I visited a catalogue supplier to schools and flying clubs. They want a folding quadcopter frame, sold without motors or electronics, which students fit out themselves. Their present rigid frame does not go into a locker. They expect to sell 2,000 a year.

What it must carry and fit:
- 350 mm wheelbase, measured diagonally, with the motors on a square and 8 inch propellers.
- Their motors: 70 g, 28 mm across, 30 mm tall, 7 N of thrust, up to 10,000 rpm. They have M3 holes on a 16 x 19 mm cross and a shaft end below, 7 mm across and 3 mm long. The leads end in 5 mm plugs.
- 0.55 kg of payload: a 400 g battery, 110 x 36 x 28 mm, which can be shifted for balance, and a 150 g camera at the nose. They want 25 mm of clear ground below.
- A flight controller, 50 x 50 x 20 mm, under cover, and a small receiver.
- Battery power at 11.1 V for four speed controllers, 10 A each, without a separate wiring loom.

What they expect of it:
- Frame mass under 420 g. Take-off mass is about 1.3 kg.
- Folded, with motors on and propellers off, it goes into a 440 x 180 x 150 mm box.
- Folding and opening by hand, with at most 20 N at the motor, no tools and no loose parts. Open arms must stay open in flight. Folded arms must not flop about, however the frame is held.
- A hard landing, taken as 180 N on each side.
- Outdoor use on damp grass, 0 to 40 °C.
- A student can change a broken arm with small hand tools.

Works cost should stay under 45 dollars, with tooling spread over three years of sales. Processes and suppliers are open.

# The design

**What the brief comes down to**

Four motors give 28 N against 12.8 N of take-off weight, so flight loads are small. One arm sees 7 N at its end. The motor's torque tries to fold it: 111 W / 1,047 rad/s = 0.11 N m. The landing is the heavy case, at 180 N a side. The box and the motor leads set most of the sizes.

**Fitting a 350 mm machine into a 180 mm box**

1. *The arms swing level, two forward and two back.* A rigid frame is about 290 mm square and misses the box. Arms that fold downward would meet the landing gear and the battery. Folded level, the frame is about 392 mm long and 159 mm wide over the skid sleeves.

2. *The arms leave at 37.5 degrees from the cross axis and are 135 mm long from pivot to motor.* This puts the pivots 33.3 mm apart across the frame, so folded 28 mm motors pass with 5 mm between them. At 35 degrees the pivots would be 26 mm apart and the motors would collide. At 45 degrees the motors fit, but the pivots stand only 57 mm apart lengthwise instead of 83, which crowds the electronics.

3. *Each arm is a 16 x 14 mm woven carbon tube.* The leads run inside, past a 3.5 mm cross pin. A 5 mm plug beside that pin needs a bore of 2 x 5 + 3.5 = 13.5 mm, so 14 is the next stock size. Strength is no issue: 7 N x 98 mm at the clip's outer face, over 166 mm³, gives 4 MPa.

**Holding an arm open without a pin to lose**

4. *An acetal clip between the centre plates snaps round the tube 32.5 mm from the pivot.* A locking pin or thumbscrew would be surer, but it is a loose part or an extra task. The clip's back stops the arm, and each jaw spreads 0.9 mm to let it go. I estimate 1.6 N m for that, many times the motor's torque. With pivot friction it takes 1.8 / 0.135 = 13 N at the motor.

5. *The pivot is a steel sleeve nut that runs up through the lower plate and a glass-filled nylon block into the upper plate, with a disc spring under its head.* A plain screw would lose its grip as the nylon creeps. The spring keeps about 170 N on two 8 mm bosses: 170 x 0.2 x 2 x 3.1 mm = 0.21 N m. A folded arm and motor need 0.12 N m when the frame stands on its side. The barrel ends 0.7 mm short of the screw's head, so the screw always acts on the spring.

6. *The fold ends on a cap screw's head, which runs in a track in the block.* The block is the same both ways up, so one mould serves left and right.

7. *The tube sits 18 mm deep in a slit socket, closed by the cross screw.* Glue would make every broken tube cost a block as well.

**Plates that also carry the current**

8. *All flat pieces are glass-epoxy board (FR4), drilled and routed by a board house.* Carbon sheet is stiffer for its weight, but it costs more and would need a separate power board. Here the 1.6 mm lower plate is the power board, with plus on one face and minus on the other in heavy copper. The cost aim decides this: six shapes come from one supplier without moulds.

9. *The plates stand 22 mm apart.* That takes the 16 mm tube with 3 mm above and below it. The block's flats stop 0.1 mm short of each plate, so a hard knock goes into the plates and not into the clip's jaws.

10. *The controller lies on the upper plate, under a deck 25 mm higher.* The strap slots leave 55.5 mm between them for the 50 mm controller. The deck stays more than 7 mm outside the propeller circles in plan.

**Motors that can be levelled**

11. *Each motor plate sits on two split nylon clamps round the tube.* Drilling the tube would fix the motor's angle for good and weaken the tube. The halves stay 0.6 mm apart, so they really squeeze. The motor's screws enter from below, where the tube blocks a driver. The owner must therefore open four screws to fit a motor, which I accept for the simple mount.

**Landing on 180 N a side**

12. *Two carbon skids hang on leaning 2 mm board legs, under bent aluminium brackets.* A leg is most stressed across its lower bracket screws: 180 N x 9.4 mm over 17.8 mm³, or 95 MPa. Even doubled at the edges of the holes, that stays under the board's bending strength of over 300. The 3 mm bracket is weakest where its tongue leaves the foot: 180 N x 23 mm / 40 mm³ = 104 MPa, against a yield of about 190.

13. *The bracket's foot is about 82 mm long and takes six screws.* A short foot would bend the board at two screws. This one reaches the tray posts and the fold stops. I estimate 135 MPa in the board, still to be tested.

14. *The battery tray hangs on 42 mm posts below the brackets.* The bay is open at both ends. Moving the 400 g battery 21 mm aft balances 150 g of camera 57 mm ahead of centre.

**Making**

- Board house: lower and upper plates, deck, tray, four motor plates, two legs.
- Four moulds: pivot block and clamp half in PA6-GF30, arm clip in acetal, skid clamp in PA6.
- Laser-cut, bent, tapped and anodised: two leg brackets in 5052-H32.
- Bought: carbon tubes cut to length, spacers, sleeve nuts, disc springs, screws, washers, locknuts, tube plugs and foam sleeves.

**Assembly**

1. Screw the brackets, fold stops and tray posts to the lower plate.
2. Pin each tube in its block, lay the arm in place, slide its clip along the tube and screw it down.
3. Fit the upper plate with the deck posts, then its clip screws.
4. Push the pivot sleeve nuts up from below. Tighten each screw until the disc is flat, then turn it back a quarter.
5. Close and level the motor mounts.
6. Fit the legs, skid clamps, skids, plugs and sleeves.
7. Fit the tray and the deck.

The owner leads the motor wires through the tubes and solders the controllers and the battery lead to the lower plate. A whole arm comes out by its pivot screw, once its leads are free. A tube comes out of its block by the root screw.

**Check against the brief**

- Wheelbase and propellers: met; 350 mm, with 44 mm between neighbouring tips.
- Motor fit: met; slots for the 16 x 19 mm cross, and a 7.6 mm relief with 4.6 mm of depth down to the tube.
- Lead plugs: 5.25 mm at the cross pin for a 5 mm plug. This is tight; the way past the pivot hub is to be tested.
- Payload space: met for the battery; 42 mm high under the brackets and 69.6 mm between posts. The camera has the front 31 mm of the tray; its size is still to be agreed.
- Ground clearance: met with the camera on top of the tray; 31 mm under the tray's screw heads.
- Flight controller and receiver: met; 25 mm of height for 20, and strap slots on the deck.
- Power, 40 A in all: board heating to be tested.
- Mass: about 370 g by estimate, under 420; to be weighed.
- Box: met; 392 x 159 x 135 mm with motors, which leaves 18 mm above the deck for the receiver.
- Hand force and hold: 13 N by estimate; to be tested, also with dirty tubes.
- Folded arms: 0.2 N m of friction against 0.12; to be tested after wear.
- Hard landing: leg and bracket hold by calculation; board, skids and skid clamps to be tested. If one skid end takes the whole 180 N at the middle of its sleeve, the nearer clamp sees 180 x 89 / 29 = 550 N. That is the weak spot: the clamp's ring and lugs, its screw and the leg's foot must be worked out for this load before release.
- Damp and temperature: the skid clamp has spare draw for swollen nylon; to be tested. The power board's tinned rims and pads are bare, and need a coating against damp once the leads are soldered.
- Arm change: met, with hexagon keys and a 5 mm spanner for the motor mount's locknuts.
- Cost: helped by the board-house plates, the shared moulds and the stock tubes, but not yet shown to be under 45 dollars; pieces, assembly and tooling over 6,000 frames must be priced.

design.py (build123d, millimetres) builds the pieces and their assembly, and ends with product, the parts list, where each made piece names the folder of its shop programs. Its other words: bodies: what moves as one, the first standing still; joins: how the copies of a body hold; joints: a tree, each at 0 in the pose drawn; holds_by: the pair that keeps a setting, or hand, or load; flexible: thin and springy; stops: copies that meet at the end of a range; followers: pushed along until they touch; order: each copy with the way it comes from, and how far; show: about six seconds of the product at work; limbs: a latch, tab or flap that bends as part of its piece; carries: the load of its use; yearly: how many are made in a year; spec: the ratings, loads, sizes and flows of such a product; tools: tool points with their payload.

FILE: design.py
import math

from build123d import *


# Folding quadcopter frame, sold without motors or electronics. The nose, with the red sleeves, is at -y.

# Layout
WHEELBASE = 350
ARM_ANGLE = 37.5  # an open arm, from the x axis
ARM_LENGTH = 135  # pivot to motor
ARM_Z = 92
FOLD = 90 - ARM_ANGLE  # folded arms lie parallel
MOTOR_XY = WHEELBASE / 2 * math.cos(math.radians(45))
ARM_COS, ARM_SIN = math.cos(math.radians(ARM_ANGLE)), math.sin(math.radians(ARM_ANGLE))
PIVOT_X, PIVOT_Y = MOTOR_XY - ARM_LENGTH * ARM_COS, MOTOR_XY - ARM_LENGTH * ARM_SIN
CORNERS = [(1, -1), (-1, -1), (1, 1), (-1, 1)]
CORNER_NAMES = ["front right", "front left", "rear right", "rear left"]
PLATE_T = 1.6
PLATE_GAP = 22
DRAFT = 1

# Ratings. The buyer solders a lead for a three-cell battery to the lower plate, which feeds the four speed controllers; the kit has no leads.
VOLTS, MOTOR_AMPS = 11.1, 10
THRUST_N, MOTOR_KG = 7, 0.07  # each motor with its 8 inch propeller
PAYLOAD_KG = 0.55  # battery and camera

# Screws
SCREW_D, SCREW_PITCH, SCREW_HOLE = 2.5, 0.45, 2.7
TAP_DRILL = SCREW_D - SCREW_PITCH
FRAME_SCREW_L, SKID_SCREW_L, POST_SCREW_L, MOUNT_SCREW_L = 6, 8, 10, 30
CLIP_SCREW_D, CLIP_SCREW_L, CLIP_SCREW_HOLE = 2.2, 6.5, 2.5
WASHER_D, WASHER_T = 6, 0.5

# Sleeve nuts; their smooth barrels are the pins of the pivots, arm roots and skid clamps, and a key holds each head while its screw turns
BARREL_D, BARREL_HOLE, BARREL_CORED = 3.5, 3.6, 3.7  # drilled and moulded holes
BARREL_HEAD_D, BARREL_HEAD_T, BARREL_THREAD = 6.5, 1.2, 7
PIVOT_BARREL_L, ROOT_BARREL_L, SKID_BARREL_L = 25, 20, 8

# Pivot; the barrel ends short of the screw's head, so the screw draws both plates on to the block and the friction is set from outside.
# A disc spring under the barrel's head, set a quarter turn back from flat, keeps 170 N on it: 0.2 N m, against 0.12 for a folded arm with its motor.
DISC_BORE, DISC_D, DISC_T, DISC_FREE, DISC_FITTED = 4.2, 10, 0.4, 0.7, 0.5  # drawn unloaded

# Posts
POST_D = 5
POST_CHAMFER = 0.3
POST_THREAD = 8
DECK_POST_L, TRAY_POST_L = 25, 42
DECK_POST_AT, TRAY_POST_AT = (29, 41.5), (37.3, 33.5)
BRACKET_T = 3  # the leg bracket lies between the lower plate and the tray posts

# Heights of the plates' undersides
LOWER_Z = ARM_Z - PLATE_GAP / 2 - PLATE_T
UPPER_Z = ARM_Z + PLATE_GAP / 2
DECK_Z = UPPER_Z + PLATE_T + DECK_POST_L
TRAY_Z = LOWER_Z - BRACKET_T - TRAY_POST_L - PLATE_T

# Arm; u runs along it from the pivot, v across it toward the side that it folds to
TUBE_D = 16
TUBE_BORE = 14
TUBE_START, TUBE_L = 8, 144  # its inner end lies in the block
ROOT_SCREW_U = 19.5

# Pivot block; the same both ways up, so that one mould serves left and right
BLOCK_W, BLOCK_FLAT = 21, 10
BLOCK_H = PLATE_GAP - 0.2  # its flats pass a hard knock on to the plates, which spares the clip's jaws
BLOCK_START, BLOCK_END, EAR_R = 3, 26, 4.5
BOSS_D, BOSS_LEAD_IN = 8, 0.3  # the friction faces, which touch the plates
BLOCK_BORE, BLOCK_LEAD_IN = 16.05, 0.4  # at the socket's floor
SOCKET_SLIT, SLIT_FROM = 1.2, 5  # above and below, so that the root screw clamps the tube without glue
FORK_ROOT, FORK_GAP, FORK_R = 5, 13.4, 1.5
HUB_D = 6.5  # joins the ears round the barrel, and bears the disc spring's force; 5 mm bullet plugs pass on either side
HUB_WAIST = 3.58  # draft of its bore toward the middle, where the barrel bears
GUSSET_W, GUSSET_Z, GUSSET_DRAFT = 8.2, 4, 3  # under each ear, from the hub to the fork's root; the flanks slope, to leave the leads a blunt edge
PASSAGE_D, PASSAGE_FLARE = 12.6, 0.8  # keeps the motor leads off the tube's cut edge
PASSAGE_U = FORK_ROOT + PASSAGE_FLARE

# Fold stop; a cap screw's head runs in a covered track under the block's ear, and ends the fold before the arm strikes the battery's lead
STOP_HEAD_D, STOP_HEAD_H = 4.5, 2.5  # ISO 4762
STOP_R, STOP_ANGLE, STOP_PLAY = 8.3, -64, 0.3  # from the pivot and the open arm
HEEL_R, HEEL_FROM, HEEL_TO = 9.2, -158, -50  # stays clear of every slot and window in the plates

# Arm clip
CLIP_U, CLIP_T = 32.5, 9
CLIP_BACK, CLIP_TIP = -20.5, 9.5
CLIP_SCREWS_V = (-17.4, -8.4)
CLIP_NOTCH_V, CLIP_NOTCH_R = -17, 5.8
CLIP_THROAT, CLIP_MOUTH = 14.2, 15.6  # the tube spreads each jaw by 0.9, which takes about 1.6 N m at the pivot
LIP_R, LIP_PRELOAD = 0.4, 0.2  # the lips are drawn into the seated tube, and pull it home against the pivot's friction
JAW_ROOT, JAW_TIP_T = -6, 1
JAW_BACK = [(3.2, 9.2, 5), (-1.5, 10.2, 8), (JAW_ROOT, 9.8, 0.9)]  # arched, so that a jaw strains evenly, by about 2 %, and stays clear of the plates
JAW_SPREAD = 6.2  # degrees, with the tightest throat
CLIP_PILOT, CLIP_PILOT_DEPTH = 1.75, 5.6
CLIP_POCKET, CLIP_POCKET_R, CLIP_SKIN = [(-14, 8.4), (-11.7, 8.4), (-11, 5.4)], 0.9, 2.5  # cored from the inner face

# Motor mount, about the motor's axis
CLAMPS_U = (-25.5, 14.5)
CLAMP_W, CLAMP_T, CLAMP_PITCH = 26, 4.8, 21
CLAMP_SPLIT = 0.6  # stays open, so that the halves squeeze the tube
CLAMP_POCKET_Y, CLAMP_POCKET, CLAMP_POCKET_DEPTH = 6.4, (2.2, 3), 3.2
CLAMP_HOLE_FOOT = 2.9  # draft of the screw holes
MOTOR_RELIEF = 7.6
MOTOR_SLOT_W, MOTOR_SLOT_FROM, MOTOR_SLOT_TO = 3.1, 8, 12  # takes the M3 16 x 19 cross of 22xx motors
MOTOR_OUTLINE = [(20.3, 0, 35), (17.2, 13, 3), (-2.5, 14.6, 6), (-12.5, 10.2, 4), (-21, 10.2, 2), (-24, 13.3, 2.5), (-28.3, 13.3, 2.7), (-28.3, 8.3, 1.5), (-26, 6.8, 1)]
MOTOR_WINDOWS = [(-13.4, 6, 5.5), (-21, 4.5, 9.6)]  # place, length, width
MOTOR_TIP_WINDOW = [(13.8, 4.6), (16.4, 6.3), (17, 0)]
WINDOW_R = 1.2

# Centre plates; outlines are the right half from nose to tail, as x, y and corner radius
LOBE_U, LOBE_BACK, LOBE_TIP = 37.5, -22.5, 10
SIDE_FRONT, SIDE_WAIST = (48.5, -23, 10), (44.7, 33, 9)
UPPER_NOSE, UPPER_TAIL = (24.5, -62, 8), (15.5, 58, 8)
LOWER_NOSE, LOWER_TAIL = (24, -66, 12), (17, 61, 12)
CORNER_WINDOW, CORNER_WINDOW_R = [(27.3, 48), (34, 51.8), (38.3, 43.8)], 2.5
END_WINDOW, END_WINDOW_R = [(8, 51), (4.5, 46)], 2.3
SIDE_WINDOW, SIDE_WINDOW_R = [(31, 24.5), (25.3, 15)], 2.5
STRAP_SLOT_Y, STRAP_SLOT = 30.5, (29.5, 5.5)
LEAD_SLOT_AT, LEAD_SLOT = (3, -9.5), (9.5, 6.5)
TIE_SLOTS, TIE_SLOT = [(43.8, -23, 45), (44, -34.5, -45), (33, -34, 45)], (8, 2.6)  # x, y, angle
NOSE_WINDOW, NOSE_WINDOW_R = [(8.5, -56), (3.5, -50.5)], 2.3
LOWER_HOLE_YS, LOWER_HOLE_D = (-62.5, -33, 33), 3

# Tinned rims and solder pads
RIM_W, NOSE_RIM_W = 1.1, 4
RIM_INSET = 0.55  # copper stops short of the routed edges
CORNER_PAD_U, CORNER_PAD_V = 28, -3.5
BATTERY_PAD_AT, BATTERY_PAD_D = (5.5, 54.5), 6
ESC_PAD_X, ESC_PAD_YS, ESC_PAD_D = 3.4, (38.5, 43.5), 3.2

# Deck
DECK_OUTLINE = [(14.5, -54.5, 6), (29.7, -67.5, 3.5), (38.5, -55, 2.5), (26, -27.5, 6), (25, 26, 4), (34, 41, 3), (19.5, 63.5, 4), (0, 51.3, 4)]
DECK_HOLES, DECK_HOLE_D = [(21.5, -56), (16.7, 56)], 2.2
DECK_SLOT_YS, DECK_SLOT = (26.7, 43.2), (9, 4)
DECK_CROSS_SLOTS = [(8.2, -35, 9, 3.2), (-8.2, -35, 9, 3.2), (8.2, 35, 9, 3.2), (-11.3, 30.3, 13, 5)]  # x, y, length, width
DECK_STAR = [(5, 11.2), (11, 11.2), (16.3, 22.2)]
DECK_WINDOWS = [[(21.7, -41.3), (28.6, -58), (31, -55.2)], [(7.3, 48.5), (11, 50.3), (12.8, 43)], [(20.3, 43), (21, 51), (23, 48.5)]]

# Tray
TRAY_OUTLINE = [(25.5, -64.8, 6), (41.3, -49, 6), (41.3, 42.5, 8), (25, 59, 8)]
TRAY_HOLES, TRAY_HOLE_D = [(37, 39.7), (22.6, 39.7), (22.6, 33.5), (20.6, 27)], 3
CAMERA_HOLE_Y, CAMERA_HOLE_XS, CAMERA_HOLE_D, CAMERA_CENTRE_D = -56.7, (18, 28.3), 5, 3.6
TRAY_WINDOW_R = 2
TRAY_WINDOWS = [[(7, -45.2), (9, -45.2), (14.5, -50.7), (10, -56.5), (7, -56.5)], [(6.8, 51), (20.5, 51), (6.8, 39.7)]]
TRAY_SLOTS = [[(7, 21), (11.5, 27.8), (13, 27.8)], [(25.3, 16), (27.5, 19.5), (33.7, 23)]]  # rear halves

# Landing gear; a leg's own z runs up along it from the skid's axis
SKID_X, SKID_D, SKID_L = 67.5, 10, 210
SKID_BORE = 8
SLEEVE_D, SLEEVE_L = 24, 61
SLEEVE_BORE = 9  # stretched over the skid
GROOVE_PITCH, GROOVE_R, GROOVE_DEPTH, SLEEVE_EDGE_R = 11, 2.5, 1.8, 1
SKID_Z = SLEEVE_D / 2
PLUG_HEAD = 1.5
PLUG_L, PLUG_D, PLUG_CORE = 8, 7, 5
RIB_T, RIBS_AT = 0.8, (6, 4, 2)  # soft rings, drawn as the skid's bore squeezes them
LEG_LEAN, LEG_T = 16, 2
LEG_FOOT_Y, LEG_FOOT_Z = 14.5, 10
LEG_TOP_Y, LEG_TOP_ZS = 9, (60, 53)
LEG_OUTLINE = [(0, 22, 5), (10.5, 6.5, 2), (19, 6.5, 3), (15, 69, 4)]
LEG_WINDOWS, LEG_WINDOW_R = [[(4.5, 44), (10.3, 24), (4.5, 31)]], 2

# Skid clamp, as moulded; the screw draws the lugs in until the leg seats on the sleeve nut, so its preload runs through steel and the ring stays stretched
RING_D, RING_W = 13.5, 7
RING_BORE = SKID_D - 0.1
LUG_DRAW = 0.8  # also closes a ring that damp has swollen
LUG_T, LUG_SLIT, LUG_TOP, RING_LEAD_IN = SKID_BARREL_L + LUG_DRAW, 2, 14, 0.4
NECK_R = 2.5  # where the lugs bend on the ring

# Leg bracket; its foot spreads a landing along the lower plate, as far as the tray posts and the fold stops
BRACKET_L, BRACKET_BEND_R = 26, 4
BRACKET_TIP_Z, BRACKET_TIP_R = 49, 2  # on the leg
BRACKET_FOOT = [(43, BRACKET_L / 2, 3), (42.3, 38.2, 4), (21.2, 41.2, 2.8), (21.2, 35, 4), (26, 28, 8)]  # the rear half
BRACKET_SCREW_AT = (30, 9)  # a driver reaches them through the upper plate's side windows


def on_arm(u, v, sx=1, sy=1):
    """Plan place of a point on an open arm."""
    return sx * (PIVOT_X + u * ARM_COS - v * ARM_SIN), sy * (PIVOT_Y + u * ARM_SIN + v * ARM_COS)


def heading(sx, sy):
    return math.degrees(math.atan2(sy * ARM_SIN, sx * ARM_COS))


def on_leg(out, up):
    """x and z of a point on the right leg."""
    lean = math.radians(LEG_LEAN)
    return SKID_X + out * math.cos(lean) - up * math.sin(lean), SKID_Z + out * math.sin(lean) + up * math.cos(lean)


def flipped(points, sx=1, sy=1):
    return [(sx * x, sy * y, *rest) for x, y, *rest in points]


def four(x, y):
    return [(sx * x, sy * y) for sx, sy in CORNERS]


def with_left(half):
    """A right half, closed by its mirror image."""
    return half + [p for p in flipped(half, sx=-1)[::-1] if p[0]]


def with_front(half):
    """A half at +y, closed by its mirror image."""
    return half + [p for p in flipped(half, sy=-1)[::-1] if p[1]]


def rounded(corners):
    """A polygon from corners (x, y, radius)."""
    with BuildSketch() as sketch:
        Polygon(*[c[:2] for c in corners], align=None)
        for x, y, radius in corners:
            if radius:
                fillet(sketch.vertices().sort_by_distance((x, y, 0))[0], radius)
    return upward(sketch.sketch)


def window(centres, radius):
    """What a cutter of that radius leaves when it runs round the centres."""
    with BuildSketch() as sketch:
        Polygon(*centres, align=None)
        offset(amount=radius)
    return upward(sketch.sketch)


def upward(sketch):
    face = sketch.face()
    return face if face.normal_at().Z > 0 else -face


def centre_outline(nose, tail):
    lobe = [(*on_arm(LOBE_U, LOBE_BACK), 3), (*on_arm(LOBE_U, LOBE_TIP), 5)]
    return with_left([nose, *flipped(lobe, sy=-1)[::-1], SIDE_FRONT, SIDE_WAIST, *lobe, tail])


def polar(radius, angle):
    return radius * math.cos(math.radians(angle)), radius * math.sin(math.radians(angle))


CLIP_HOLES = [on_arm(CLIP_U, v, *corner) for corner in CORNERS for v in CLIP_SCREWS_V]
STOP_AT = on_arm(*polar(STOP_R, STOP_ANGLE))
LEG_TOP_HOLES = [(y, z) for z in LEG_TOP_ZS for y in (LEG_TOP_Y, -LEG_TOP_Y)]


def make_upper_plate():
    with BuildPart() as plate:
        with BuildSketch():
            add(rounded(centre_outline(UPPER_NOSE, UPPER_TAIL)))
            for sx, sy in CORNERS:
                add(window(flipped(CORNER_WINDOW, sx, sy), CORNER_WINDOW_R), mode=Mode.SUBTRACT)
            for side in (1, -1):
                add(window(with_left(flipped(END_WINDOW, sy=side)), END_WINDOW_R), mode=Mode.SUBTRACT)
                add(window(with_front(flipped(SIDE_WINDOW, sx=side)), SIDE_WINDOW_R), mode=Mode.SUBTRACT)
                with Locations((0, side * STRAP_SLOT_Y)):
                    SlotOverall(*STRAP_SLOT, mode=Mode.SUBTRACT)
                for x, y, angle in TIE_SLOTS:
                    with Locations((side * x, y)):
                        SlotOverall(*TIE_SLOT, rotation=side * angle, mode=Mode.SUBTRACT)
            with Locations(LEAD_SLOT_AT):
                SlotOverall(*LEAD_SLOT, mode=Mode.SUBTRACT)
        extrude(amount=PLATE_T)
        with Locations(*four(PIVOT_X, PIVOT_Y)):
            Hole(BARREL_HOLE / 2)
        with Locations(*four(*DECK_POST_AT)):
            Hole(SCREW_HOLE / 2)
        with Locations(*CLIP_HOLES):
            Hole(CLIP_SCREW_HOLE / 2)
    return plate.part


def make_lower_plate():
    """The power distribution board."""
    with BuildPart() as plate:
        with BuildSketch():
            add(rounded(centre_outline(LOWER_NOSE, LOWER_TAIL)))
            add(window(with_left(NOSE_WINDOW), NOSE_WINDOW_R), mode=Mode.SUBTRACT)
            for sx, sy in CORNERS:
                add(window(flipped(CORNER_WINDOW, sx, sy), CORNER_WINDOW_R), mode=Mode.SUBTRACT)
        extrude(amount=PLATE_T)
        with Locations(*four(PIVOT_X, PIVOT_Y)):
            Hole(BARREL_HOLE / 2)
        with Locations(*four(*TRAY_POST_AT), *four(*BRACKET_SCREW_AT), *four(*STOP_AT)):
            Hole(SCREW_HOLE / 2)
        with Locations(*CLIP_HOLES):
            Hole(CLIP_SCREW_HOLE / 2)
        with Locations(*[(0, y) for y in LOWER_HOLE_YS]):
            Hole(LOWER_HOLE_D / 2)
    return plate.part


def make_deck():
    with BuildPart() as deck:
        with BuildSketch():
            add(rounded(with_left(DECK_OUTLINE)))
            for sx, sy in CORNERS:
                add(window(flipped(DECK_STAR, sx, sy), WINDOW_R), mode=Mode.SUBTRACT)
            for side in (1, -1):
                for centres in DECK_WINDOWS:
                    add(window(flipped(centres, sx=side), WINDOW_R), mode=Mode.SUBTRACT)
                with Locations(*[(0, side * y) for y in DECK_SLOT_YS]):
                    SlotOverall(*DECK_SLOT, rotation=90, mode=Mode.SUBTRACT)
            for x, y, length, width in DECK_CROSS_SLOTS:
                with Locations((x, y)):
                    SlotOverall(length, width, mode=Mode.SUBTRACT)
        extrude(amount=PLATE_T)
        with Locations(*four(*DECK_POST_AT)):
            Hole(SCREW_HOLE / 2)
        with Locations(*with_left(DECK_HOLES)):
            Hole(DECK_HOLE_D / 2)
    return deck.part


def make_tray():
    with BuildPart() as tray:
        with BuildSketch():
            add(rounded(with_left(TRAY_OUTLINE)))
            for side in (1, -1):
                for centres in TRAY_WINDOWS + [with_front(half) for half in TRAY_SLOTS]:
                    add(window(flipped(centres, sx=side), TRAY_WINDOW_R), mode=Mode.SUBTRACT)
        extrude(amount=PLATE_T)
        with Locations(*four(*TRAY_POST_AT)):
            Hole(SCREW_HOLE / 2)
        with Locations(*[at for hole in TRAY_HOLES for at in four(*hole)]):
            Hole(TRAY_HOLE_D / 2)
        with Locations(*with_left([(x, CAMERA_HOLE_Y) for x in CAMERA_HOLE_XS])):
            Hole(CAMERA_HOLE_D / 2)
        with Locations((0, CAMERA_HOLE_Y)):
            Hole(CAMERA_CENTRE_D / 2)
    return tray.part


MOUNT_HOLES = [(u, side * CLAMP_PITCH / 2) for u in CLAMPS_U for side in (1, -1)]


def make_motor_plate():
    with BuildPart() as plate:
        with BuildSketch():
            add(rounded(with_front(MOTOR_OUTLINE)))
            with PolarLocations((MOTOR_SLOT_FROM + MOTOR_SLOT_TO) / 2, 4, start_angle=45):
                SlotCenterToCenter(MOTOR_SLOT_TO - MOTOR_SLOT_FROM, MOTOR_SLOT_W, mode=Mode.SUBTRACT)
            for u, length, width in MOTOR_WINDOWS:
                with Locations((u, 0)):
                    RectangleRounded(length, width, WINDOW_R, mode=Mode.SUBTRACT)
            add(window(with_front(MOTOR_TIP_WINDOW), WINDOW_R), mode=Mode.SUBTRACT)
        extrude(amount=PLATE_T)
        Hole(MOTOR_RELIEF / 2)
        with Locations(*MOUNT_HOLES):
            Hole(SCREW_HOLE / 2)
    return plate.part


def make_leg():
    with BuildPart() as leg:
        with BuildSketch():
            add(rounded(with_left(LEG_OUTLINE)))
            for side in (1, -1):
                for centres in LEG_WINDOWS:
                    add(window(flipped(centres, sx=side), LEG_WINDOW_R), mode=Mode.SUBTRACT)
        extrude(amount=LEG_T)
        with Locations(*with_left([(LEG_FOOT_Y, LEG_FOOT_Z)]), *LEG_TOP_HOLES):
            Hole(SCREW_HOLE / 2)
    return leg.part


def tube(outside, bore, length, cross_hole=None):
    """Roll-wrapped carbon tube along x, bought cut to size."""
    with BuildPart() as part:
        with BuildSketch(Plane.YZ):
            Circle(outside / 2)
            Circle(bore / 2, mode=Mode.SUBTRACT)
        extrude(amount=length)
        if cross_hole:
            with Locations(Plane.XZ.shift_origin((cross_hole, 0, 0))):
                Hole(BARREL_HOLE / 2)
    return part.part


def make_arm_tube():
    return tube(TUBE_D, TUBE_BORE, TUBE_L, ROOT_SCREW_U - TUBE_START)


def make_skid():
    return tube(SKID_D, SKID_BORE, SKID_L - 2 * PLUG_HEAD)


def socket_profile(end):
    """Half section of the block's socket from the pivot as far as end: wire passage, shoulder, drafted bore and lead-in."""
    lead = BLOCK_END - 2 * BLOCK_LEAD_IN
    mouth = BLOCK_BORE / 2 + (lead - TUBE_START) * math.tan(math.radians(DRAFT / 2))
    outer = [(u, mouth + BLOCK_LEAD_IN) for u in sorted({end, BLOCK_END}, reverse=True)]
    passage = [(TUBE_START, TUBE_BORE / 2 - 0.2), (PASSAGE_U, PASSAGE_D / 2), (0, PASSAGE_D / 2 - PASSAGE_U * math.tan(math.radians(DRAFT))), (0, 0)]
    return [(end, 0), *outer, (lead, mouth), (TUBE_START, BLOCK_BORE / 2), *passage]


def fork_room(reach):
    """The drafted room between the block's ears and beside its gussets, as far back as reach, with the flared mouth of the wire passage."""
    opening = FORK_GAP / 2 + (FORK_ROOT + reach) * math.tan(math.radians(DRAFT))
    with BuildPart() as room:
        with BuildSketch(Plane.YZ.offset(FORK_ROOT)):
            Ellipse(PASSAGE_D / 2 + PASSAGE_FLARE, PASSAGE_D / 2)
        with BuildSketch(Plane.YZ.offset(PASSAGE_U)):
            Circle(PASSAGE_D / 2)
        loft()
        with BuildSketch(Plane.XZ):
            add(rounded(with_front([(FORK_ROOT, FORK_GAP / 2, FORK_R), (-reach, opening, 0)])))
        extrude(amount=BLOCK_W, both=True)
        for u in (0, PASSAGE_U):
            foot = GUSSET_W / 2 + u * math.tan(math.radians(GUSSET_DRAFT))
            with BuildSketch(Plane.YZ.offset(u)):
                Polygon(*with_left(with_front([(foot + GUSSET_Z, 2 * GUSSET_Z), (foot, GUSSET_Z)])), align=None)
        loft(mode=Mode.SUBTRACT)
    return room.part


def heel_outline():
    """The sector beside each ear that holds the stop's track."""
    with BuildSketch() as heel:
        with BuildLine():
            CenterArc((0, 0), HEEL_R, HEEL_FROM, HEEL_TO - HEEL_FROM)
            Polyline(polar(HEEL_R, HEEL_TO), (0, EAR_R - 1), polar(HEEL_R, HEEL_FROM))
        make_face()
        fillet(heel.vertices().sort_by(Axis.X)[0], 1.5)
    return upward(heel.sketch)


def make_pivot_block():
    """An eight-sided, slit socket for the tube, with two ears on a hub for the pivot and the stop's track in each."""
    reach = BLOCK_W / 2 + BLOCK_FLAT / 2
    track_end = STOP_ANGLE - FOLD + math.degrees(STOP_PLAY / STOP_R)
    with BuildPart() as block:
        with BuildSketch():
            add(rounded(with_front([(BLOCK_END, BLOCK_W / 2, 0), (BLOCK_START, BLOCK_W / 2, 0), (-EAR_R, EAR_R / 2, EAR_R)])))
        extrude(amount=BLOCK_H / 2, dir=(0, 0, 1), taper=DRAFT)
        with BuildSketch(Plane.YZ):
            RegularPolygon(reach, 4)
        extrude(amount=BLOCK_END, both=True, mode=Mode.INTERSECT)
        extrude(heel_outline(), amount=BLOCK_H / 2, taper=DRAFT)
        Cylinder(BOSS_D / 2, PLATE_GAP / 2, align=(Align.CENTER, Align.CENTER, Align.MIN))
        with BuildSketch(Plane.XY.offset(PLATE_GAP / 2)):
            SlotArc(Edge.make_circle(STOP_R, start_angle=track_end, end_angle=STOP_ANGLE), STOP_HEAD_D + 2 * STOP_PLAY)
        extrude(amount=-STOP_HEAD_H - STOP_PLAY, mode=Mode.SUBTRACT)
        with BuildSketch():
            with Locations((BLOCK_END, 0)):
                SlotOverall(2 * (BLOCK_END - SLIT_FROM), SOCKET_SLIT)
        extrude(amount=PLATE_GAP / 2, mode=Mode.SUBTRACT)
        mirror(about=Plane.XY)
        add(fork_room(2 * HEEL_R), mode=Mode.SUBTRACT)
        with BuildSketch():
            Polygon(*socket_profile(BLOCK_END), align=None)
        revolve(axis=Axis.X, mode=Mode.SUBTRACT)
        Cylinder(HUB_D / 2, BLOCK_H)
        with BuildSketch(Plane.XZ):
            Polygon(*with_front([(0, PLATE_GAP / 2), (BARREL_CORED / 2 + BOSS_LEAD_IN, PLATE_GAP / 2), (BARREL_CORED / 2, PLATE_GAP / 2 - BOSS_LEAD_IN),
                                 (BARREL_CORED / 2, FORK_GAP / 2), (HUB_WAIST / 2, 0)]), align=None)
        revolve(axis=Axis.Z, mode=Mode.SUBTRACT)
        with Locations(Plane.XZ.shift_origin((ROOT_SCREW_U, 0, 0))):
            Hole(BARREL_CORED / 2)
    return block.part


LIP_Z = CLIP_THROAT / 2 + LIP_R
LIP_V = math.sqrt((TUBE_D / 2 - LIP_PRELOAD + LIP_R) ** 2 - LIP_Z**2)


def clip_seat():
    """The tube's seat, which ends at a rounded lip on each jaw."""
    with BuildSketch() as seat:
        Circle(TUBE_D / 2)
        with Locations((LIP_V, 0)):
            Rectangle(TUBE_D, TUBE_D, align=(Align.MIN, Align.CENTER), mode=Mode.SUBTRACT)
        with Locations((LIP_V, LIP_Z), (LIP_V, -LIP_Z)):
            Circle(LIP_R, mode=Mode.SUBTRACT)
    return seat.sketch


def make_arm_clip():
    """The tube lies along z and snaps in from +x; the jaws' long lead-in spreads them."""
    top, throat, mouth = PLATE_GAP / 2, CLIP_THROAT / 2, CLIP_MOUTH / 2
    with BuildPart() as clip:
        with BuildSketch():
            add(rounded(with_front([(LIP_V, throat, 0), (CLIP_TIP, mouth, 0.4), (CLIP_TIP, mouth + JAW_TIP_T, 0.4), *JAW_BACK,
                                    (JAW_ROOT, top, 0), (CLIP_BACK, top, 0)])))
            add(clip_seat(), mode=Mode.SUBTRACT)
            with Locations((CLIP_NOTCH_V - CLIP_NOTCH_R / 2, 0)):
                SlotCenterToCenter(CLIP_NOTCH_R, 2 * CLIP_NOTCH_R, mode=Mode.SUBTRACT)
        extrude(amount=CLIP_T / 2, both=True)
        with BuildSketch(Plane.XY.offset(-CLIP_T / 2)):
            for side in (1, -1):
                add(window(flipped(CLIP_POCKET, sy=side), CLIP_POCKET_R))
        extrude(amount=CLIP_T - CLIP_SKIN, taper=DRAFT, mode=Mode.SUBTRACT)
        for seat in (Plane.XZ, Plane.XZ.reverse()):
            with BuildSketch(seat.offset(top)):
                with Locations(*[(v, 0) for v in CLIP_SCREWS_V]):
                    Circle(CLIP_PILOT / 2)
            extrude(amount=-CLIP_PILOT_DEPTH, mode=Mode.SUBTRACT)
    return clip.part


def make_clamp_half():
    """The upper half on a 16 mm tube along x; the lower one is the same piece, turned over."""
    with BuildPart() as half:
        with BuildSketch(Plane.XY.offset(CLAMP_SPLIT / 2)):
            RectangleRounded(CLAMP_T, CLAMP_W, 0.6)
        extrude(amount=(PLATE_GAP - CLAMP_SPLIT) / 2, taper=DRAFT / 2)
        with BuildSketch(Plane.YZ):
            Circle(TUBE_D / 2)
        extrude(amount=CLAMP_T, both=True, mode=Mode.SUBTRACT)
        with BuildSketch(Plane.XY.offset(PLATE_GAP / 2)):
            with GridLocations(0, 2 * CLAMP_POCKET_Y, 1, 2):
                RectangleRounded(*CLAMP_POCKET, 0.6)
        extrude(amount=-CLAMP_POCKET_DEPTH, taper=DRAFT, mode=Mode.SUBTRACT)
        with GridLocations(0, CLAMP_PITCH, 1, 2):
            Cone(CLAMP_HOLE_FOOT / 2, SCREW_HOLE / 2, PLATE_GAP / 2, align=(Align.CENTER, Align.CENTER, Align.MIN), mode=Mode.SUBTRACT)
    return half.part


def make_skid_clamp():
    """A slit ring round z, whose lugs sit on a sleeve nut."""
    with BuildPart() as clamp:
        with BuildSketch():
            Circle(RING_D / 2)
            Rectangle(LUG_T, LUG_TOP, align=(Align.CENTER, Align.MIN))
            fillet(vertices().filter_by_position(Axis.Y, 1, RING_D / 2), NECK_R)
            fillet(vertices().group_by(Axis.Y)[-1], 0.8)
            Circle(RING_BORE / 2, mode=Mode.SUBTRACT)
        extrude(amount=RING_W / 2, both=True)
        chamfer(clamp.edges().filter_by(GeomType.CIRCLE).filter_by(lambda edge: edge.is_closed), RING_LEAD_IN)
        Box(LUG_SLIT, LUG_TOP, RING_W, align=(Align.CENTER, Align.MIN, Align.CENTER), mode=Mode.SUBTRACT)
        with Locations(Plane.YZ.shift_origin((0, LEG_FOOT_Z, 0))):
            Hole(BARREL_CORED / 2)
    return clamp.part


def make_skid_plug():
    ribs = [point for at in RIBS_AT for point in ((PLUG_D / 2, -at - RIB_T), (SKID_BORE / 2, -at - RIB_T), (SKID_BORE / 2, -at), (PLUG_D / 2, -at))]
    with BuildPart() as plug:
        with BuildSketch(Plane.XZ):
            Polygon((0, 0), (PLUG_CORE / 2, 0), (PLUG_CORE / 2, -PLUG_L), (PLUG_D / 2, -PLUG_L), *ribs, (PLUG_D / 2, 0),
                    (SKID_D / 2, 0), (SKID_D / 2, PLUG_HEAD), (0, PLUG_HEAD), align=None)
        revolve(axis=Axis.Z)
        fillet(plug.faces().sort_by(Axis.Z)[-1].edges(), 0.3)
    return plug.part


GROOVES_Z = [SLEEVE_L / 2 + k * GROOVE_PITCH for k in (-1, 0, 1)]


def make_sleeve():
    """A stock landing-skid sleeve, which the foam converter grinds on a mandrel."""
    with BuildPart() as sleeve:
        with BuildSketch(Plane.XZ):
            with Locations((SLEEVE_BORE / 2, 0)):
                Rectangle((SLEEVE_D - SLEEVE_BORE) / 2, SLEEVE_L, align=Align.MIN)
            fillet(vertices().group_by(Axis.X)[-1], SLEEVE_EDGE_R)
            with Locations(*[(SLEEVE_D / 2 - GROOVE_DEPTH + GROOVE_R, z) for z in GROOVES_Z]):
                Circle(GROOVE_R, mode=Mode.SUBTRACT)
        revolve(axis=Axis.Z)
    return sleeve.part


def post(length):
    """A bought round spacer, tapped M2.5 at both ends."""
    with BuildPart() as part:
        Cylinder(POST_D / 2, length, align=(Align.CENTER, Align.CENTER, Align.MIN))
        chamfer(part.edges().filter_by(GeomType.CIRCLE), POST_CHAMFER)
        with Locations(Plane.XY.reverse(), Plane.XY.offset(length)):
            Hole(SCREW_D / 2, POST_THREAD)
    return part.part


def make_deck_post():
    return post(DECK_POST_L)


def make_tray_post():
    return post(TRAY_POST_L)


# The bracket's top lies at z = 0; its outer face, along the leg, would meet the top at BRACKET_CORNER_X
BRACKET_BEND = 90 - LEG_LEAN
BRACKET_CORNER_X = on_leg(LUG_T / 2, 0)[0] - (LOWER_Z - on_leg(LUG_T / 2, 0)[1]) * math.tan(math.radians(LEG_LEAN))
BRACKET_SETBACK = (BRACKET_BEND_R + BRACKET_T) * math.tan(math.radians(BRACKET_BEND / 2))
BRACKET_BEND_X = BRACKET_CORNER_X - BRACKET_SETBACK
BRACKET_FLANGE = (on_leg(LUG_T / 2, BRACKET_TIP_Z)[0] - BRACKET_CORNER_X) / math.sin(math.radians(LEG_LEAN)) - BRACKET_SETBACK


def bracket_outline(tip, radius=0):
    """The foot, with its tongue laid flat as far as x = tip."""
    return rounded(with_front([(tip, BRACKET_L / 2, radius), *BRACKET_FOOT]))


def on_flange(y, up):
    """Place on the bracket of a point on the leg's inner face."""
    x, z = on_leg(LUG_T / 2, up)
    return x, y, z - LOWER_Z


def bracket_holes():
    """Mouth and direction of each M2.5 hole."""
    inward = (-math.cos(math.radians(LEG_LEAN)), 0, -math.sin(math.radians(LEG_LEAN)))
    return [((x, y, 0), (0, 0, -1)) for x, y in with_front([BRACKET_SCREW_AT, STOP_AT])] + [(on_flange(*at), inward) for at in LEG_TOP_HOLES]


def make_leg_bracket():
    with BuildPart() as bracket:
        extrude(bracket_outline(BRACKET_BEND_X), amount=-BRACKET_T)
        revolve(bracket.faces().sort_by(Axis.X)[-1], Axis((BRACKET_BEND_X, 0, -BRACKET_T - BRACKET_BEND_R), (0, 1, 0)), BRACKET_BEND)
        down = Axis((0, 0, 0), Vector(on_flange(0, 0)) - Vector(on_flange(0, 1)))
        extrude(bracket.faces().filter_by(down)[0], amount=BRACKET_FLANGE, dir=down.direction)
        fillet(bracket.faces().filter_by(down)[0].edges().sort_by(SortBy.LENGTH)[:2], BRACKET_TIP_R)
        with Locations(*with_front([TRAY_POST_AT])):
            Hole(SCREW_HOLE / 2)
        with Locations(*[Plane(mouth, z_dir=-Vector(way)) for mouth, way in bracket_holes()]):
            Hole(SCREW_D / 2, BRACKET_T + 0.5)
    return bracket.part


def make_button_screw(length):
    """ISO 7380, M2.5."""
    with BuildPart() as screw:
        with BuildSketch(Plane.XZ):
            with BuildLine():
                Polyline((0.95, 1.4), (0, 1.4), (0, -length), (0.95, -length), (SCREW_D / 2, 0.3 - length), (SCREW_D / 2, 0), (2.35, 0), (2.35, 0.25))
                RadiusArc((2.35, 0.25), (0.95, 1.4), -2.6)
            make_face()
        revolve(axis=Axis.Z)
        with BuildSketch(Plane.XY.offset(1.4)):
            RegularPolygon(0.75, 6, major_radius=False)
        extrude(amount=-1, mode=Mode.SUBTRACT)
    return screw.part


def make_cap_screw(length):
    """ISO 4762, M2.5."""
    with BuildPart() as screw:
        with BuildSketch(Plane.XZ):
            Polygon((0, -length), (0.95, -length), (SCREW_D / 2, 0.3 - length), (SCREW_D / 2, 0), (STOP_HEAD_D / 2, 0), (STOP_HEAD_D / 2, STOP_HEAD_H - 0.25),
                    (STOP_HEAD_D / 2 - 0.25, STOP_HEAD_H), (0, STOP_HEAD_H), align=None)
        revolve(axis=Axis.Z)
        with BuildSketch(Plane.XY.offset(STOP_HEAD_H)):
            RegularPolygon(1, 6, major_radius=False)
        extrude(amount=-1.4, mode=Mode.SUBTRACT)
    return screw.part


def make_clip_screw():
    """Thread-forming pan head screw with a cross recess."""
    with BuildPart() as screw:
        with BuildSketch(Plane.XZ):
            with BuildLine():
                Polyline((1.4, 1.8), (0, 1.8), (0, -CLIP_SCREW_L), (0.2, -CLIP_SCREW_L), (CLIP_SCREW_D / 2, 1.8 - CLIP_SCREW_L), (CLIP_SCREW_D / 2, 0), (2.1, 0), (2.1, 1))
                RadiusArc((2.1, 1), (1.4, 1.8), -1)
            make_face()
        revolve(axis=Axis.Z)
        with BuildSketch(Plane.XY.offset(1.8)):
            Rectangle(2.2, 0.5)
            Rectangle(0.5, 2.2)
        extrude(amount=-1, mode=Mode.SUBTRACT)
    return screw.part


def make_locknut():
    """ISO 10511, M2.5."""
    with BuildPart() as nut:
        with BuildSketch():
            RegularPolygon(2.5, 6, major_radius=False)
        extrude(amount=2.75)
        with BuildSketch(Plane.XZ):
            Polygon((SCREW_D / 2, 0), (2.5, 0), (3, 0.4), (3, 1.6), (2.35, 2), (2.35, 2.4), (2, 2.75), (SCREW_D / 2, 2.75), align=None)
        revolve(axis=Axis.Z, mode=Mode.INTERSECT)
    return nut.part


def make_sleeve_nut(length):
    """M2.5; the head's underside lies on z = 0."""
    with BuildPart() as nut:
        Cylinder(BARREL_HEAD_D / 2, BARREL_HEAD_T, align=(Align.CENTER, Align.CENTER, Align.MIN))
        fillet(nut.edges().group_by(Axis.Z)[-1], BARREL_HEAD_T / 2)
        Cylinder(BARREL_D / 2, length, align=(Align.CENTER, Align.CENTER, Align.MAX))
        chamfer(nut.edges().group_by(Axis.Z)[0], 0.1)
        with Locations(Plane.XY.offset(-length).reverse()):
            Hole(SCREW_D / 2, BARREL_THREAD)
        with BuildSketch(Plane.XY.offset(BARREL_HEAD_T)):
            RegularPolygon(0.75, 6, major_radius=False)
        extrude(amount=-1.5, mode=Mode.SUBTRACT)
    return nut.part


def make_disc_spring():
    """Its outer edge stands on z = 0."""
    with BuildPart() as disc:
        with BuildSketch(Plane.XZ):
            Polygon((DISC_D / 2, 0), (DISC_D / 2, DISC_T), (DISC_BORE / 2, DISC_FREE), (DISC_BORE / 2, DISC_FREE - DISC_T), align=None)
            fillet(vertices(), 0.05)
        revolve(axis=Axis.Z)
    return disc.part


def make_washer():
    """ISO 7089, M2.5."""
    with BuildPart() as washer:
        with BuildSketch():
            Circle(WASHER_D / 2)
            Circle(SCREW_HOLE / 2, mode=Mode.SUBTRACT)
        extrude(amount=WASHER_T)
    return washer.part


def along_arm(sx, sy):
    return [sx * ARM_COS, sy * ARM_SIN, 0]


def across_arm(sx, sy):
    return [-sx * ARM_SIN, sy * ARM_COS, 0]


def crosswise(sx, sy, u, v=0, way=1):
    """A place on an arm whose z points across it."""
    return Location(Plane((*on_arm(u, v, sx, sy), ARM_Z), x_dir=along_arm(sx, sy), z_dir=Vector(across_arm(sx, sy)) * way))

ARMS = [Location((sx * PIVOT_X, sy * PIVOT_Y, ARM_Z), (0, 0, heading(sx, sy))) for sx, sy in CORNERS]
BLOCKS = [arm * Rot(0 if sx == sy else 180, 0, 0) for arm, (sx, sy) in zip(ARMS, CORNERS)]
MOUNTS = [arm * Pos(ARM_LENGTH, 0, 0) for arm in ARMS]
CLIPS = [Location(Plane((*on_arm(CLIP_U, 0, *corner), ARM_Z), x_dir=across_arm(*corner), z_dir=along_arm(*corner))) for corner in CORNERS]
SIDES = [Rot(0, 0, 0), Rot(0, 0, 180)]
LEGS = [side * Location(Plane((SKID_X, 0, SKID_Z), x_dir=(0, 1, 0), z_dir=(math.cos(math.radians(LEG_LEAN)), 0, math.sin(math.radians(LEG_LEAN))))) for side in SIDES]
SKID_ENDS = [Location((sx * SKID_X, sy * SKID_L / 2, SKID_Z), (-sy * 90, 0, 0)) for sx, sy in CORNERS]
OVER = Rot(180, 0, 0)
LEG_FEET = [place * Pos(y, 0, 0) for place in LEGS for y in (LEG_FOOT_Y, -LEG_FOOT_Y)]

if __name__ == "__main__":
    arm_tube, pivot_block, arm_clip = make_arm_tube(), make_pivot_block(), make_arm_clip()
    motor_plate, clamp_half = make_motor_plate(), make_clamp_half()
    deck_post, tray_post = make_deck_post(), make_tray_post()
    leg_bracket, leg, skid_clamp, skid, skid_plug, sleeve = make_leg_bracket(), make_leg(), make_skid_clamp(), make_skid(), make_skid_plug(), make_sleeve()
    frame_screw, skid_screw, post_screw, mount_screw = map(make_button_screw, (FRAME_SCREW_L, SKID_SCREW_L, POST_SCREW_L, MOUNT_SCREW_L))
    pivot_nut, root_nut, skid_nut = map(make_sleeve_nut, (PIVOT_BARREL_L, ROOT_BARREL_L, SKID_BARREL_L))
    stop_screw, clip_screw, locknut = make_cap_screw(FRAME_SCREW_L), make_clip_screw(), make_locknut()
    washer, disc_spring = make_washer(), make_disc_spring()
    assembly = Compound(children=[
        Pos(0, 0, LOWER_Z) * make_lower_plate(),  # Lower plate-1
        Pos(0, 0, UPPER_Z) * make_upper_plate(),  # Upper plate-1
        Pos(0, 0, DECK_Z) * make_deck(),  # Deck-1
        Pos(0, 0, TRAY_Z) * make_tray(),  # Tray-1
        *[Pos(*at, UPPER_Z + PLATE_T) * deck_post for at in four(*DECK_POST_AT)],  # Deck post
        *[Pos(*at, TRAY_Z + PLATE_T) * tray_post for at in four(*TRAY_POST_AT)],  # Tray post
        *[Pos(*at, LOWER_Z - DISC_FITTED) * OVER * pivot_nut for at in four(PIVOT_X, PIVOT_Y)],  # Pivot sleeve nut
        *[Pos(*at, LOWER_Z + (DISC_FREE - DISC_FITTED) / 2) * OVER * disc_spring for at in four(PIVOT_X, PIVOT_Y)],  # Disc spring
        *[place * arm_clip for place in CLIPS],  # Arm clip
        *[place * pivot_block for place in BLOCKS],  # Pivot block
        *[arm * Pos(TUBE_START, 0, 0) * arm_tube for arm in ARMS],  # Arm tube
        *[crosswise(*corner, ROOT_SCREW_U, -BLOCK_W / 2, -1) * root_nut for corner in CORNERS],  # Root sleeve nut
        *[crosswise(*corner, ROOT_SCREW_U, BLOCK_W / 2) * washer for corner in CORNERS],  # Root washer
        *[crosswise(*corner, ROOT_SCREW_U, BLOCK_W / 2 + WASHER_T) * frame_screw for corner in CORNERS],  # Root screw, thread lock
        *[mount * Pos(0, 0, PLATE_GAP / 2) * motor_plate for mount in MOUNTS],  # Motor plate
        *[mount * Pos(u, 0, 0) * Rot(turn, 0, 0) * clamp_half for mount in MOUNTS for turn in (0, 180) for u in CLAMPS_U],  # Clamp half
        *[mount * Pos(*at, PLATE_GAP / 2 + PLATE_T) * mount_screw for mount in MOUNTS for at in MOUNT_HOLES],  # Mount screw
        *[mount * Pos(*at, -PLATE_GAP / 2) * OVER * washer for mount in MOUNTS for at in MOUNT_HOLES],  # Mount washer
        *[mount * Pos(*at, -PLATE_GAP / 2 - WASHER_T) * OVER * locknut for mount in MOUNTS for at in MOUNT_HOLES],  # Mount locknut
        *[side * Pos(0, 0, LOWER_Z) * leg_bracket for side in SIDES],  # Leg bracket
        *[place * Pos(0, 0, LUG_T / 2) * leg for place in LEGS],  # Leg
        *[foot * Rot(0, 90, 0) * skid_clamp for foot in LEG_FEET],  # Skid clamp
        *[foot * Pos(0, LEG_FOOT_Z, LUG_T / 2 + LEG_T) * skid_screw for foot in LEG_FEET],  # Skid screw, thread lock
        *[foot * Pos(0, LEG_FOOT_Z, -LUG_T / 2) * OVER * skid_nut for foot in LEG_FEET],  # Skid sleeve nut
        *[place * Pos(PLUG_HEAD - SKID_L / 2, 0, 0) * skid for place in LEGS],  # Skid
        *[end * Pos(0, 0, -PLUG_HEAD) * skid_plug for end in SKID_ENDS],  # Skid plug
        *[end * Pos(0, 0, -SLEEVE_L) * sleeve for end in SKID_ENDS[:2]],  # Nose sleeve
        *[end * Pos(0, 0, -SLEEVE_L) * sleeve for end in SKID_ENDS[2:]],  # Tail sleeve
        *[Pos(*at, LOWER_Z) * OVER * clip_screw for at in CLIP_HOLES],  # Clip screw
        *[Pos(*at, UPPER_Z + PLATE_T) * clip_screw for at in CLIP_HOLES],  # Clip screw
        *[Pos(*at, UPPER_Z + PLATE_T) * frame_screw for at in four(PIVOT_X, PIVOT_Y)],  # Pivot screw, thread lock
        *[Pos(*at, UPPER_Z) * OVER * frame_screw for at in four(*DECK_POST_AT)],  # Deck screw, thread lock
        *[Pos(*at, DECK_Z + PLATE_T) * frame_screw for at in four(*DECK_POST_AT)],  # Deck screw, thread lock
        *[Pos(*at, LOWER_Z + PLATE_T) * stop_screw for at in four(*STOP_AT)],  # Stop screw, thread lock
        *[Pos(*at, LOWER_Z + PLATE_T) * washer for at in four(*BRACKET_SCREW_AT) + four(*TRAY_POST_AT)],  # Bracket washer
        *[Pos(*at, LOWER_Z + PLATE_T + WASHER_T) * frame_screw for at in four(*BRACKET_SCREW_AT)],  # Bracket screw, thread lock
        *[Pos(*at, LOWER_Z + PLATE_T + WASHER_T) * post_screw for at in four(*TRAY_POST_AT)],  # Post screw, thread lock
        *[Pos(*at, TRAY_Z) * OVER * frame_screw for at in four(*TRAY_POST_AT)],  # Tray screw, thread lock
        *[place * Pos(*at, LUG_T / 2 + LEG_T) * frame_screw for place in LEGS for at in LEG_TOP_HOLES],  # Leg screw, thread lock
    ])


def copies(piece, first, count=1):
    return [f"{piece}-{k}" for k in range(first, first + count)]


def put(names, way=None, travel=10):
    return {"put": names, "from": list(way), "travel": travel} if way else {"put": names}


UP, DOWN = (0, 0, 1), (0, 0, -1)
PIVOT_SCREW, ROOT_SCREW, STOP_SCREW, DECK_SCREW, POST_SCREW, TRAY_SCREW, BRACKET_SCREW, LEG_SCREW, SKID_SCREW = (
    f"{name} screw, thread lock" for name in ("Pivot", "Root", "Stop", "Deck", "Post", "Tray", "Bracket", "Leg", "Skid"))


def arm_copies(n):
    return ([f"{piece}-{n}" for piece in ("Pivot block", "Arm tube", "Root sleeve nut", "Root washer", ROOT_SCREW, "Motor plate")]
            + [name for piece in ("Clamp half", "Mount screw", "Mount washer", "Mount locknut") for name in copies(piece, 4 * n - 3, 4)])


def arm_steps(n, corner):
    along, across = Vector(along_arm(*corner)), Vector(across_arm(*corner))
    return [
        {"group": f"arm {n}", "steps": [
            put([f"Arm tube-{n}"]),
            put([f"Pivot block-{n}"], -along, 25),
            put([f"Root sleeve nut-{n}"], -across, 25),
            put([f"Root washer-{n}"], across),
            put([f"{ROOT_SCREW}-{n}"], across)]},
        put([f"@arm {n}"], UP, 30),
        put([f"Arm clip-{n}"], along, 130)]


def pivot_steps(n):
    return [
        {"group": f"pivot {n}", "steps": [put([f"Pivot sleeve nut-{n}"]), put([f"Disc spring-{n}"], UP, 30)]},
        put([f"@pivot {n}"], DOWN, 30),
        put([f"{PIVOT_SCREW}-{n}"], UP)]


def mount_steps(n, corner):
    first = 4 * n - 3
    return [
        put(copies("Clamp half", first, 2), UP, 15),
        put([f"Motor plate-{n}"], UP),
        put(copies("Mount screw", first, 4), UP, 35),
        put(copies("Clamp half", first + 2, 2), DOWN, 20),
        put(copies("Mount washer", first, 4), DOWN),
        put(copies("Mount locknut", first, 4), DOWN)]


def gear_steps(n, side):
    out = Vector(side * math.cos(math.radians(LEG_LEAN)), 0, math.sin(math.radians(LEG_LEAN)))
    first = 2 * n - 1
    return [
        put([f"Leg-{n}"], out),
        put(copies(LEG_SCREW, 4 * n - 3, 4), out),
        put(copies("Skid clamp", first, 2), -out, 15),
        put([f"Skid-{n}"], (0, -1, 0), 130),
        put(copies("Skid sleeve nut", first, 2), -out, 12),
        put(copies(SKID_SCREW, first, 2), out)]


def tapped(start, end):
    return {"male": False, "d": SCREW_D, "pitch": SCREW_PITCH, "from": [0, 0, start], "to": [0, 0, end]}


def sleeve_nut(length, grams):
    return {"bought": f"sleeve nut M2.5 x {length}, barrel {BARREL_D}, flat head {BARREL_HEAD_D}, hexagon socket 1.5, steel", "material": "steel", "finish": BLACK_STEEL,
            "grams": grams, "threads": [tapped(-length, BARREL_THREAD - length)]}


def spacer(length, grams):
    return {"bought": f"aluminium round spacer M2.5 x {length}, threaded, outside {POST_D}", "material": "aluminium", "finish": "aluminium",
            "grams": grams, "threads": [tapped(0, POST_THREAD), tapped(length, length - POST_THREAD)]}


BLACK_PLASTIC, CARBON, BLACK_STEEL = "#161616 plastic", "#232426 plastic", "blackened steel"
product = {
    "name": "350 mm folding quadcopter frame",
    "yearly": 2000,
    "pieces": {
        "Lower plate": {"folder": "lower_plate", "material": "FR4", "finish": "black plastic"},
        "Upper plate": {"folder": "upper_plate", "material": "FR4", "finish": "black plastic"},
        "Deck": {"folder": "deck", "material": "FR4", "finish": "white plastic"},
        "Tray": {"folder": "tray", "material": "FR4", "finish": "white plastic"},
        "Motor plate": {"folder": "motor_plate", "material": "FR4", "finish": "white plastic"},
        "Leg": {"folder": "leg", "material": "FR4", "finish": "black plastic"},
        "Arm tube": {"bought": f"woven carbon tube {TUBE_D} x {TUBE_BORE} x {TUBE_L}, cut and cross-drilled", "material": "carbon fibre and epoxy", "finish": CARBON, "grams": 10.5},
        "Skid": {"bought": f"woven carbon tube {SKID_D} x {SKID_BORE} x {SKID_L - 2 * PLUG_HEAD:g}", "material": "carbon fibre and epoxy", "finish": CARBON, "grams": 9.1},
        "Pivot block": {"folder": "pivot_block", "material": "PA6-GF30", "finish": BLACK_PLASTIC},
        "Arm clip": {"folder": "arm_clip", "material": "acetal (POM)", "finish": BLACK_PLASTIC},
        "Clamp half": {"folder": "clamp_half", "material": "PA6-GF30", "finish": BLACK_PLASTIC},
        "Skid clamp": {"folder": "skid_clamp", "material": "PA6", "finish": BLACK_PLASTIC},
        "Leg bracket": {"folder": "leg_bracket", "material": "aluminium 5052-H32", "finish": "orange anodised"},
        "Skid plug": {"bought": f"tube end plug, for tube dia. {SKID_D} x 1", "material": "polyethylene", "finish": "#2c2c2c plastic", "grams": 0.3},
        # The sleeves have a black skin on a coloured core; only the bore has the core's colour
        **{f"{end} sleeve": {"bought": f"foam sleeve for landing skids, {SLEEVE_D} x {SLEEVE_BORE} x {SLEEVE_L}, black on {colour}", "material": "foam",
                             "finish": "black foam", "inside": f"{shade} foam", "grams": 2.5}
           for end, colour, shade in (("Nose", "red", "#b5121b"), ("Tail", "yellow", "#e8c400"))},
        "Deck post": spacer(DECK_POST_L, 1.1),
        "Tray post": spacer(TRAY_POST_L, 2),
        "Pivot sleeve nut": sleeve_nut(PIVOT_BARREL_L, 1.9),
        "Root sleeve nut": sleeve_nut(ROOT_BARREL_L, 1.5),
        "Skid sleeve nut": sleeve_nut(SKID_BARREL_L, 0.6),
        # The lock on the pivot and root screws is a nylon patch, so that they can be set again
        **{name: {"bought": f"ISO7380 M2.5x{FRAME_SCREW_L}", "finish": BLACK_STEEL}
           for name in (PIVOT_SCREW, ROOT_SCREW, DECK_SCREW, TRAY_SCREW, BRACKET_SCREW, LEG_SCREW)},
        SKID_SCREW: {"bought": f"ISO7380 M2.5x{SKID_SCREW_L}", "finish": BLACK_STEEL},
        STOP_SCREW: {"bought": f"ISO4762 M2.5x{FRAME_SCREW_L}", "finish": BLACK_STEEL},
        POST_SCREW: {"bought": f"ISO7380 M2.5x{POST_SCREW_L}", "finish": BLACK_STEEL},
        "Mount screw": {"bought": f"ISO7380 M2.5x{MOUNT_SCREW_L}", "finish": BLACK_STEEL},
        "Clip screw": {"bought": f"TAPPING {CLIP_SCREW_D}x{CLIP_SCREW_L}", "finish": BLACK_STEEL},
        "Mount locknut": {"bought": "ISO10511 M2.5", "finish": "zinc steel"},
        "Mount washer": {"bought": "ISO7089 M2.5", "finish": "zinc steel"},
        **{f"{name} washer": {"bought": "ISO7089 M2.5", "finish": BLACK_STEEL} for name in ("Root", "Bracket")},
        "Disc spring": {"bought": f"disc spring to DIN 2093, {DISC_D} x {DISC_BORE} x {DISC_T}, 189 N", "material": "spring steel 51CrV4", "finish": "phosphated, dark grey", "grams": 0.2, "flexible": True},
    },
    "bodies": {"frame": ["Lower plate-1"], **{f"{name} arm": arm_copies(n) for n, name in enumerate(CORNER_NAMES, 1)}},
    "joins": [
        *[[name, f"Skid-{n}", "clamp"] for n in (1, 2) for name in copies("Skid clamp", 2 * n - 1, 2)],
        *[[name, f"Skid-{n}", "press"] for n in (1, 2) for name in (f"Skid plug-{n}", f"Skid plug-{n + 2}", f"Nose sleeve-{n}", f"Tail sleeve-{n}")],
    ],
    # Both jaws hold an open arm and the pivot's friction holds it anywhere else; one jaw is named
    "joints": [{"name": f"{name} fold", "type": "hinge", "on": "frame", "moves": f"{name} arm", "at": [sx * PIVOT_X, sy * PIVOT_Y, ARM_Z], "axis": [0, 0, sx * sy],
                "range": [0, FOLD], "holds_by": [f"{name} jaw a", f"Arm tube-{n}"]} for n, (name, (sx, sy)) in enumerate(zip(CORNER_NAMES, CORNERS), 1)],
    "stops": [stop for n, name in enumerate(CORNER_NAMES, 1) for stop in (
        {"joint": f"{name} fold", "at": 0, "between": [f"Arm tube-{n}", f"Arm clip-{n}"]},
        {"joint": f"{name} fold", "at": FOLD, "between": [f"Pivot block-{n}", f"{STOP_SCREW}-{n}"]})],
    "limbs": [{"name": f"{name} {jaw}", "of": f"Arm clip-{n}", "box": [[JAW_ROOT + 0.1, min(side * 6.5, side * 12), -CLIP_T], [CLIP_TIP + 1, max(side * 6.5, side * 12), CLIP_T]],
               "at": list((clip * Pos(JAW_ROOT, side * TUBE_D / 2, 0)).position), "axis": list(Plane(clip).z_dir * side), "range": [0, JAW_SPREAD]}
              for n, (name, clip) in enumerate(zip(CORNER_NAMES, CLIPS), 1) for jaw, side in (("jaw a", 1), ("jaw b", -1))],
    "followers": [{"joint": f"{name} {jaw}", "between": [f"{name} {jaw}", f"Arm tube-{n}"], "toward": -1}
                  for n, name in enumerate(CORNER_NAMES, 1) for jaw in ("jaw a", "jaw b")],
    "order": [
        put(["Lower plate-1"]),
        put(copies("Leg bracket", 1, 2), DOWN),
        put(copies("Bracket washer", 1, 8), UP),
        put(copies(BRACKET_SCREW, 1, 4), UP),
        put(copies(STOP_SCREW, 1, 4), UP),
        put(copies(POST_SCREW, 1, 4), UP, 15),
        put(copies("Tray post", 1, 4), DOWN),
        *[step for n, corner in enumerate(CORNERS, 1) for step in arm_steps(n, corner)],
        put(copies("Clip screw", 1, 8), DOWN),
        {"group": "top", "steps": [put(["Upper plate-1"]), put(copies("Deck post", 1, 4), UP), put(copies(DECK_SCREW, 1, 4), DOWN)]},
        put(["@top"], UP, 15),
        put(copies("Clip screw", 9, 8), UP),
        *[step for n in range(1, 5) for step in pivot_steps(n)],
        *[step for n, corner in enumerate(CORNERS, 1) for step in mount_steps(n, corner)],
        *gear_steps(1, 1),
        *gear_steps(2, -1),
        put(copies("Skid plug", 1, 2), (0, -1, 0), 12),
        put(copies("Skid plug", 3, 2), (0, 1, 0), 12),
        put(copies("Nose sleeve", 1, 2), (0, -1, 0), 65),
        put(copies("Tail sleeve", 1, 2), (0, 1, 0), 65),
        put(["Tray-1"], DOWN),
        put(copies(TRAY_SCREW, 1, 4), DOWN),
        put(["Deck-1"], UP),
        put(copies(DECK_SCREW, 5, 4), UP),
    ],
    "show": [
        {"move": {f"{name} fold": FOLD for name in CORNER_NAMES[:2]}, "seconds": 1.5},
        {"move": {f"{name} fold": FOLD for name in CORNER_NAMES[2:]}, "seconds": 1.5},
        {"move": {f"{name} fold": 0 for name in CORNER_NAMES}, "seconds": 3},
    ],
    "tools": [{"on": "Tray-1", "at": [0, 0, TRAY_Z + PLATE_T], "payload_kg": PAYLOAD_KG}],
    "carries": [{"on": ["Tray-1"], "newtons": 9.81 * PAYLOAD_KG}, *[{"on": [f"Motor plate-{n}"], "newtons": 9.81 * MOTOR_KG} for n in range(1, 5)]],
    "spec": {
        "grams": 370,
        "size": [290, 288, 133],
        "loads": [{"on": f"Motor plate-{n}", "newtons": THRUST_N, "way": list(UP), "at": [*on_arm(ARM_LENGTH, 0, *corner), UPPER_Z + PLATE_T]} for n, corner in enumerate(CORNERS, 1)],
    },
}
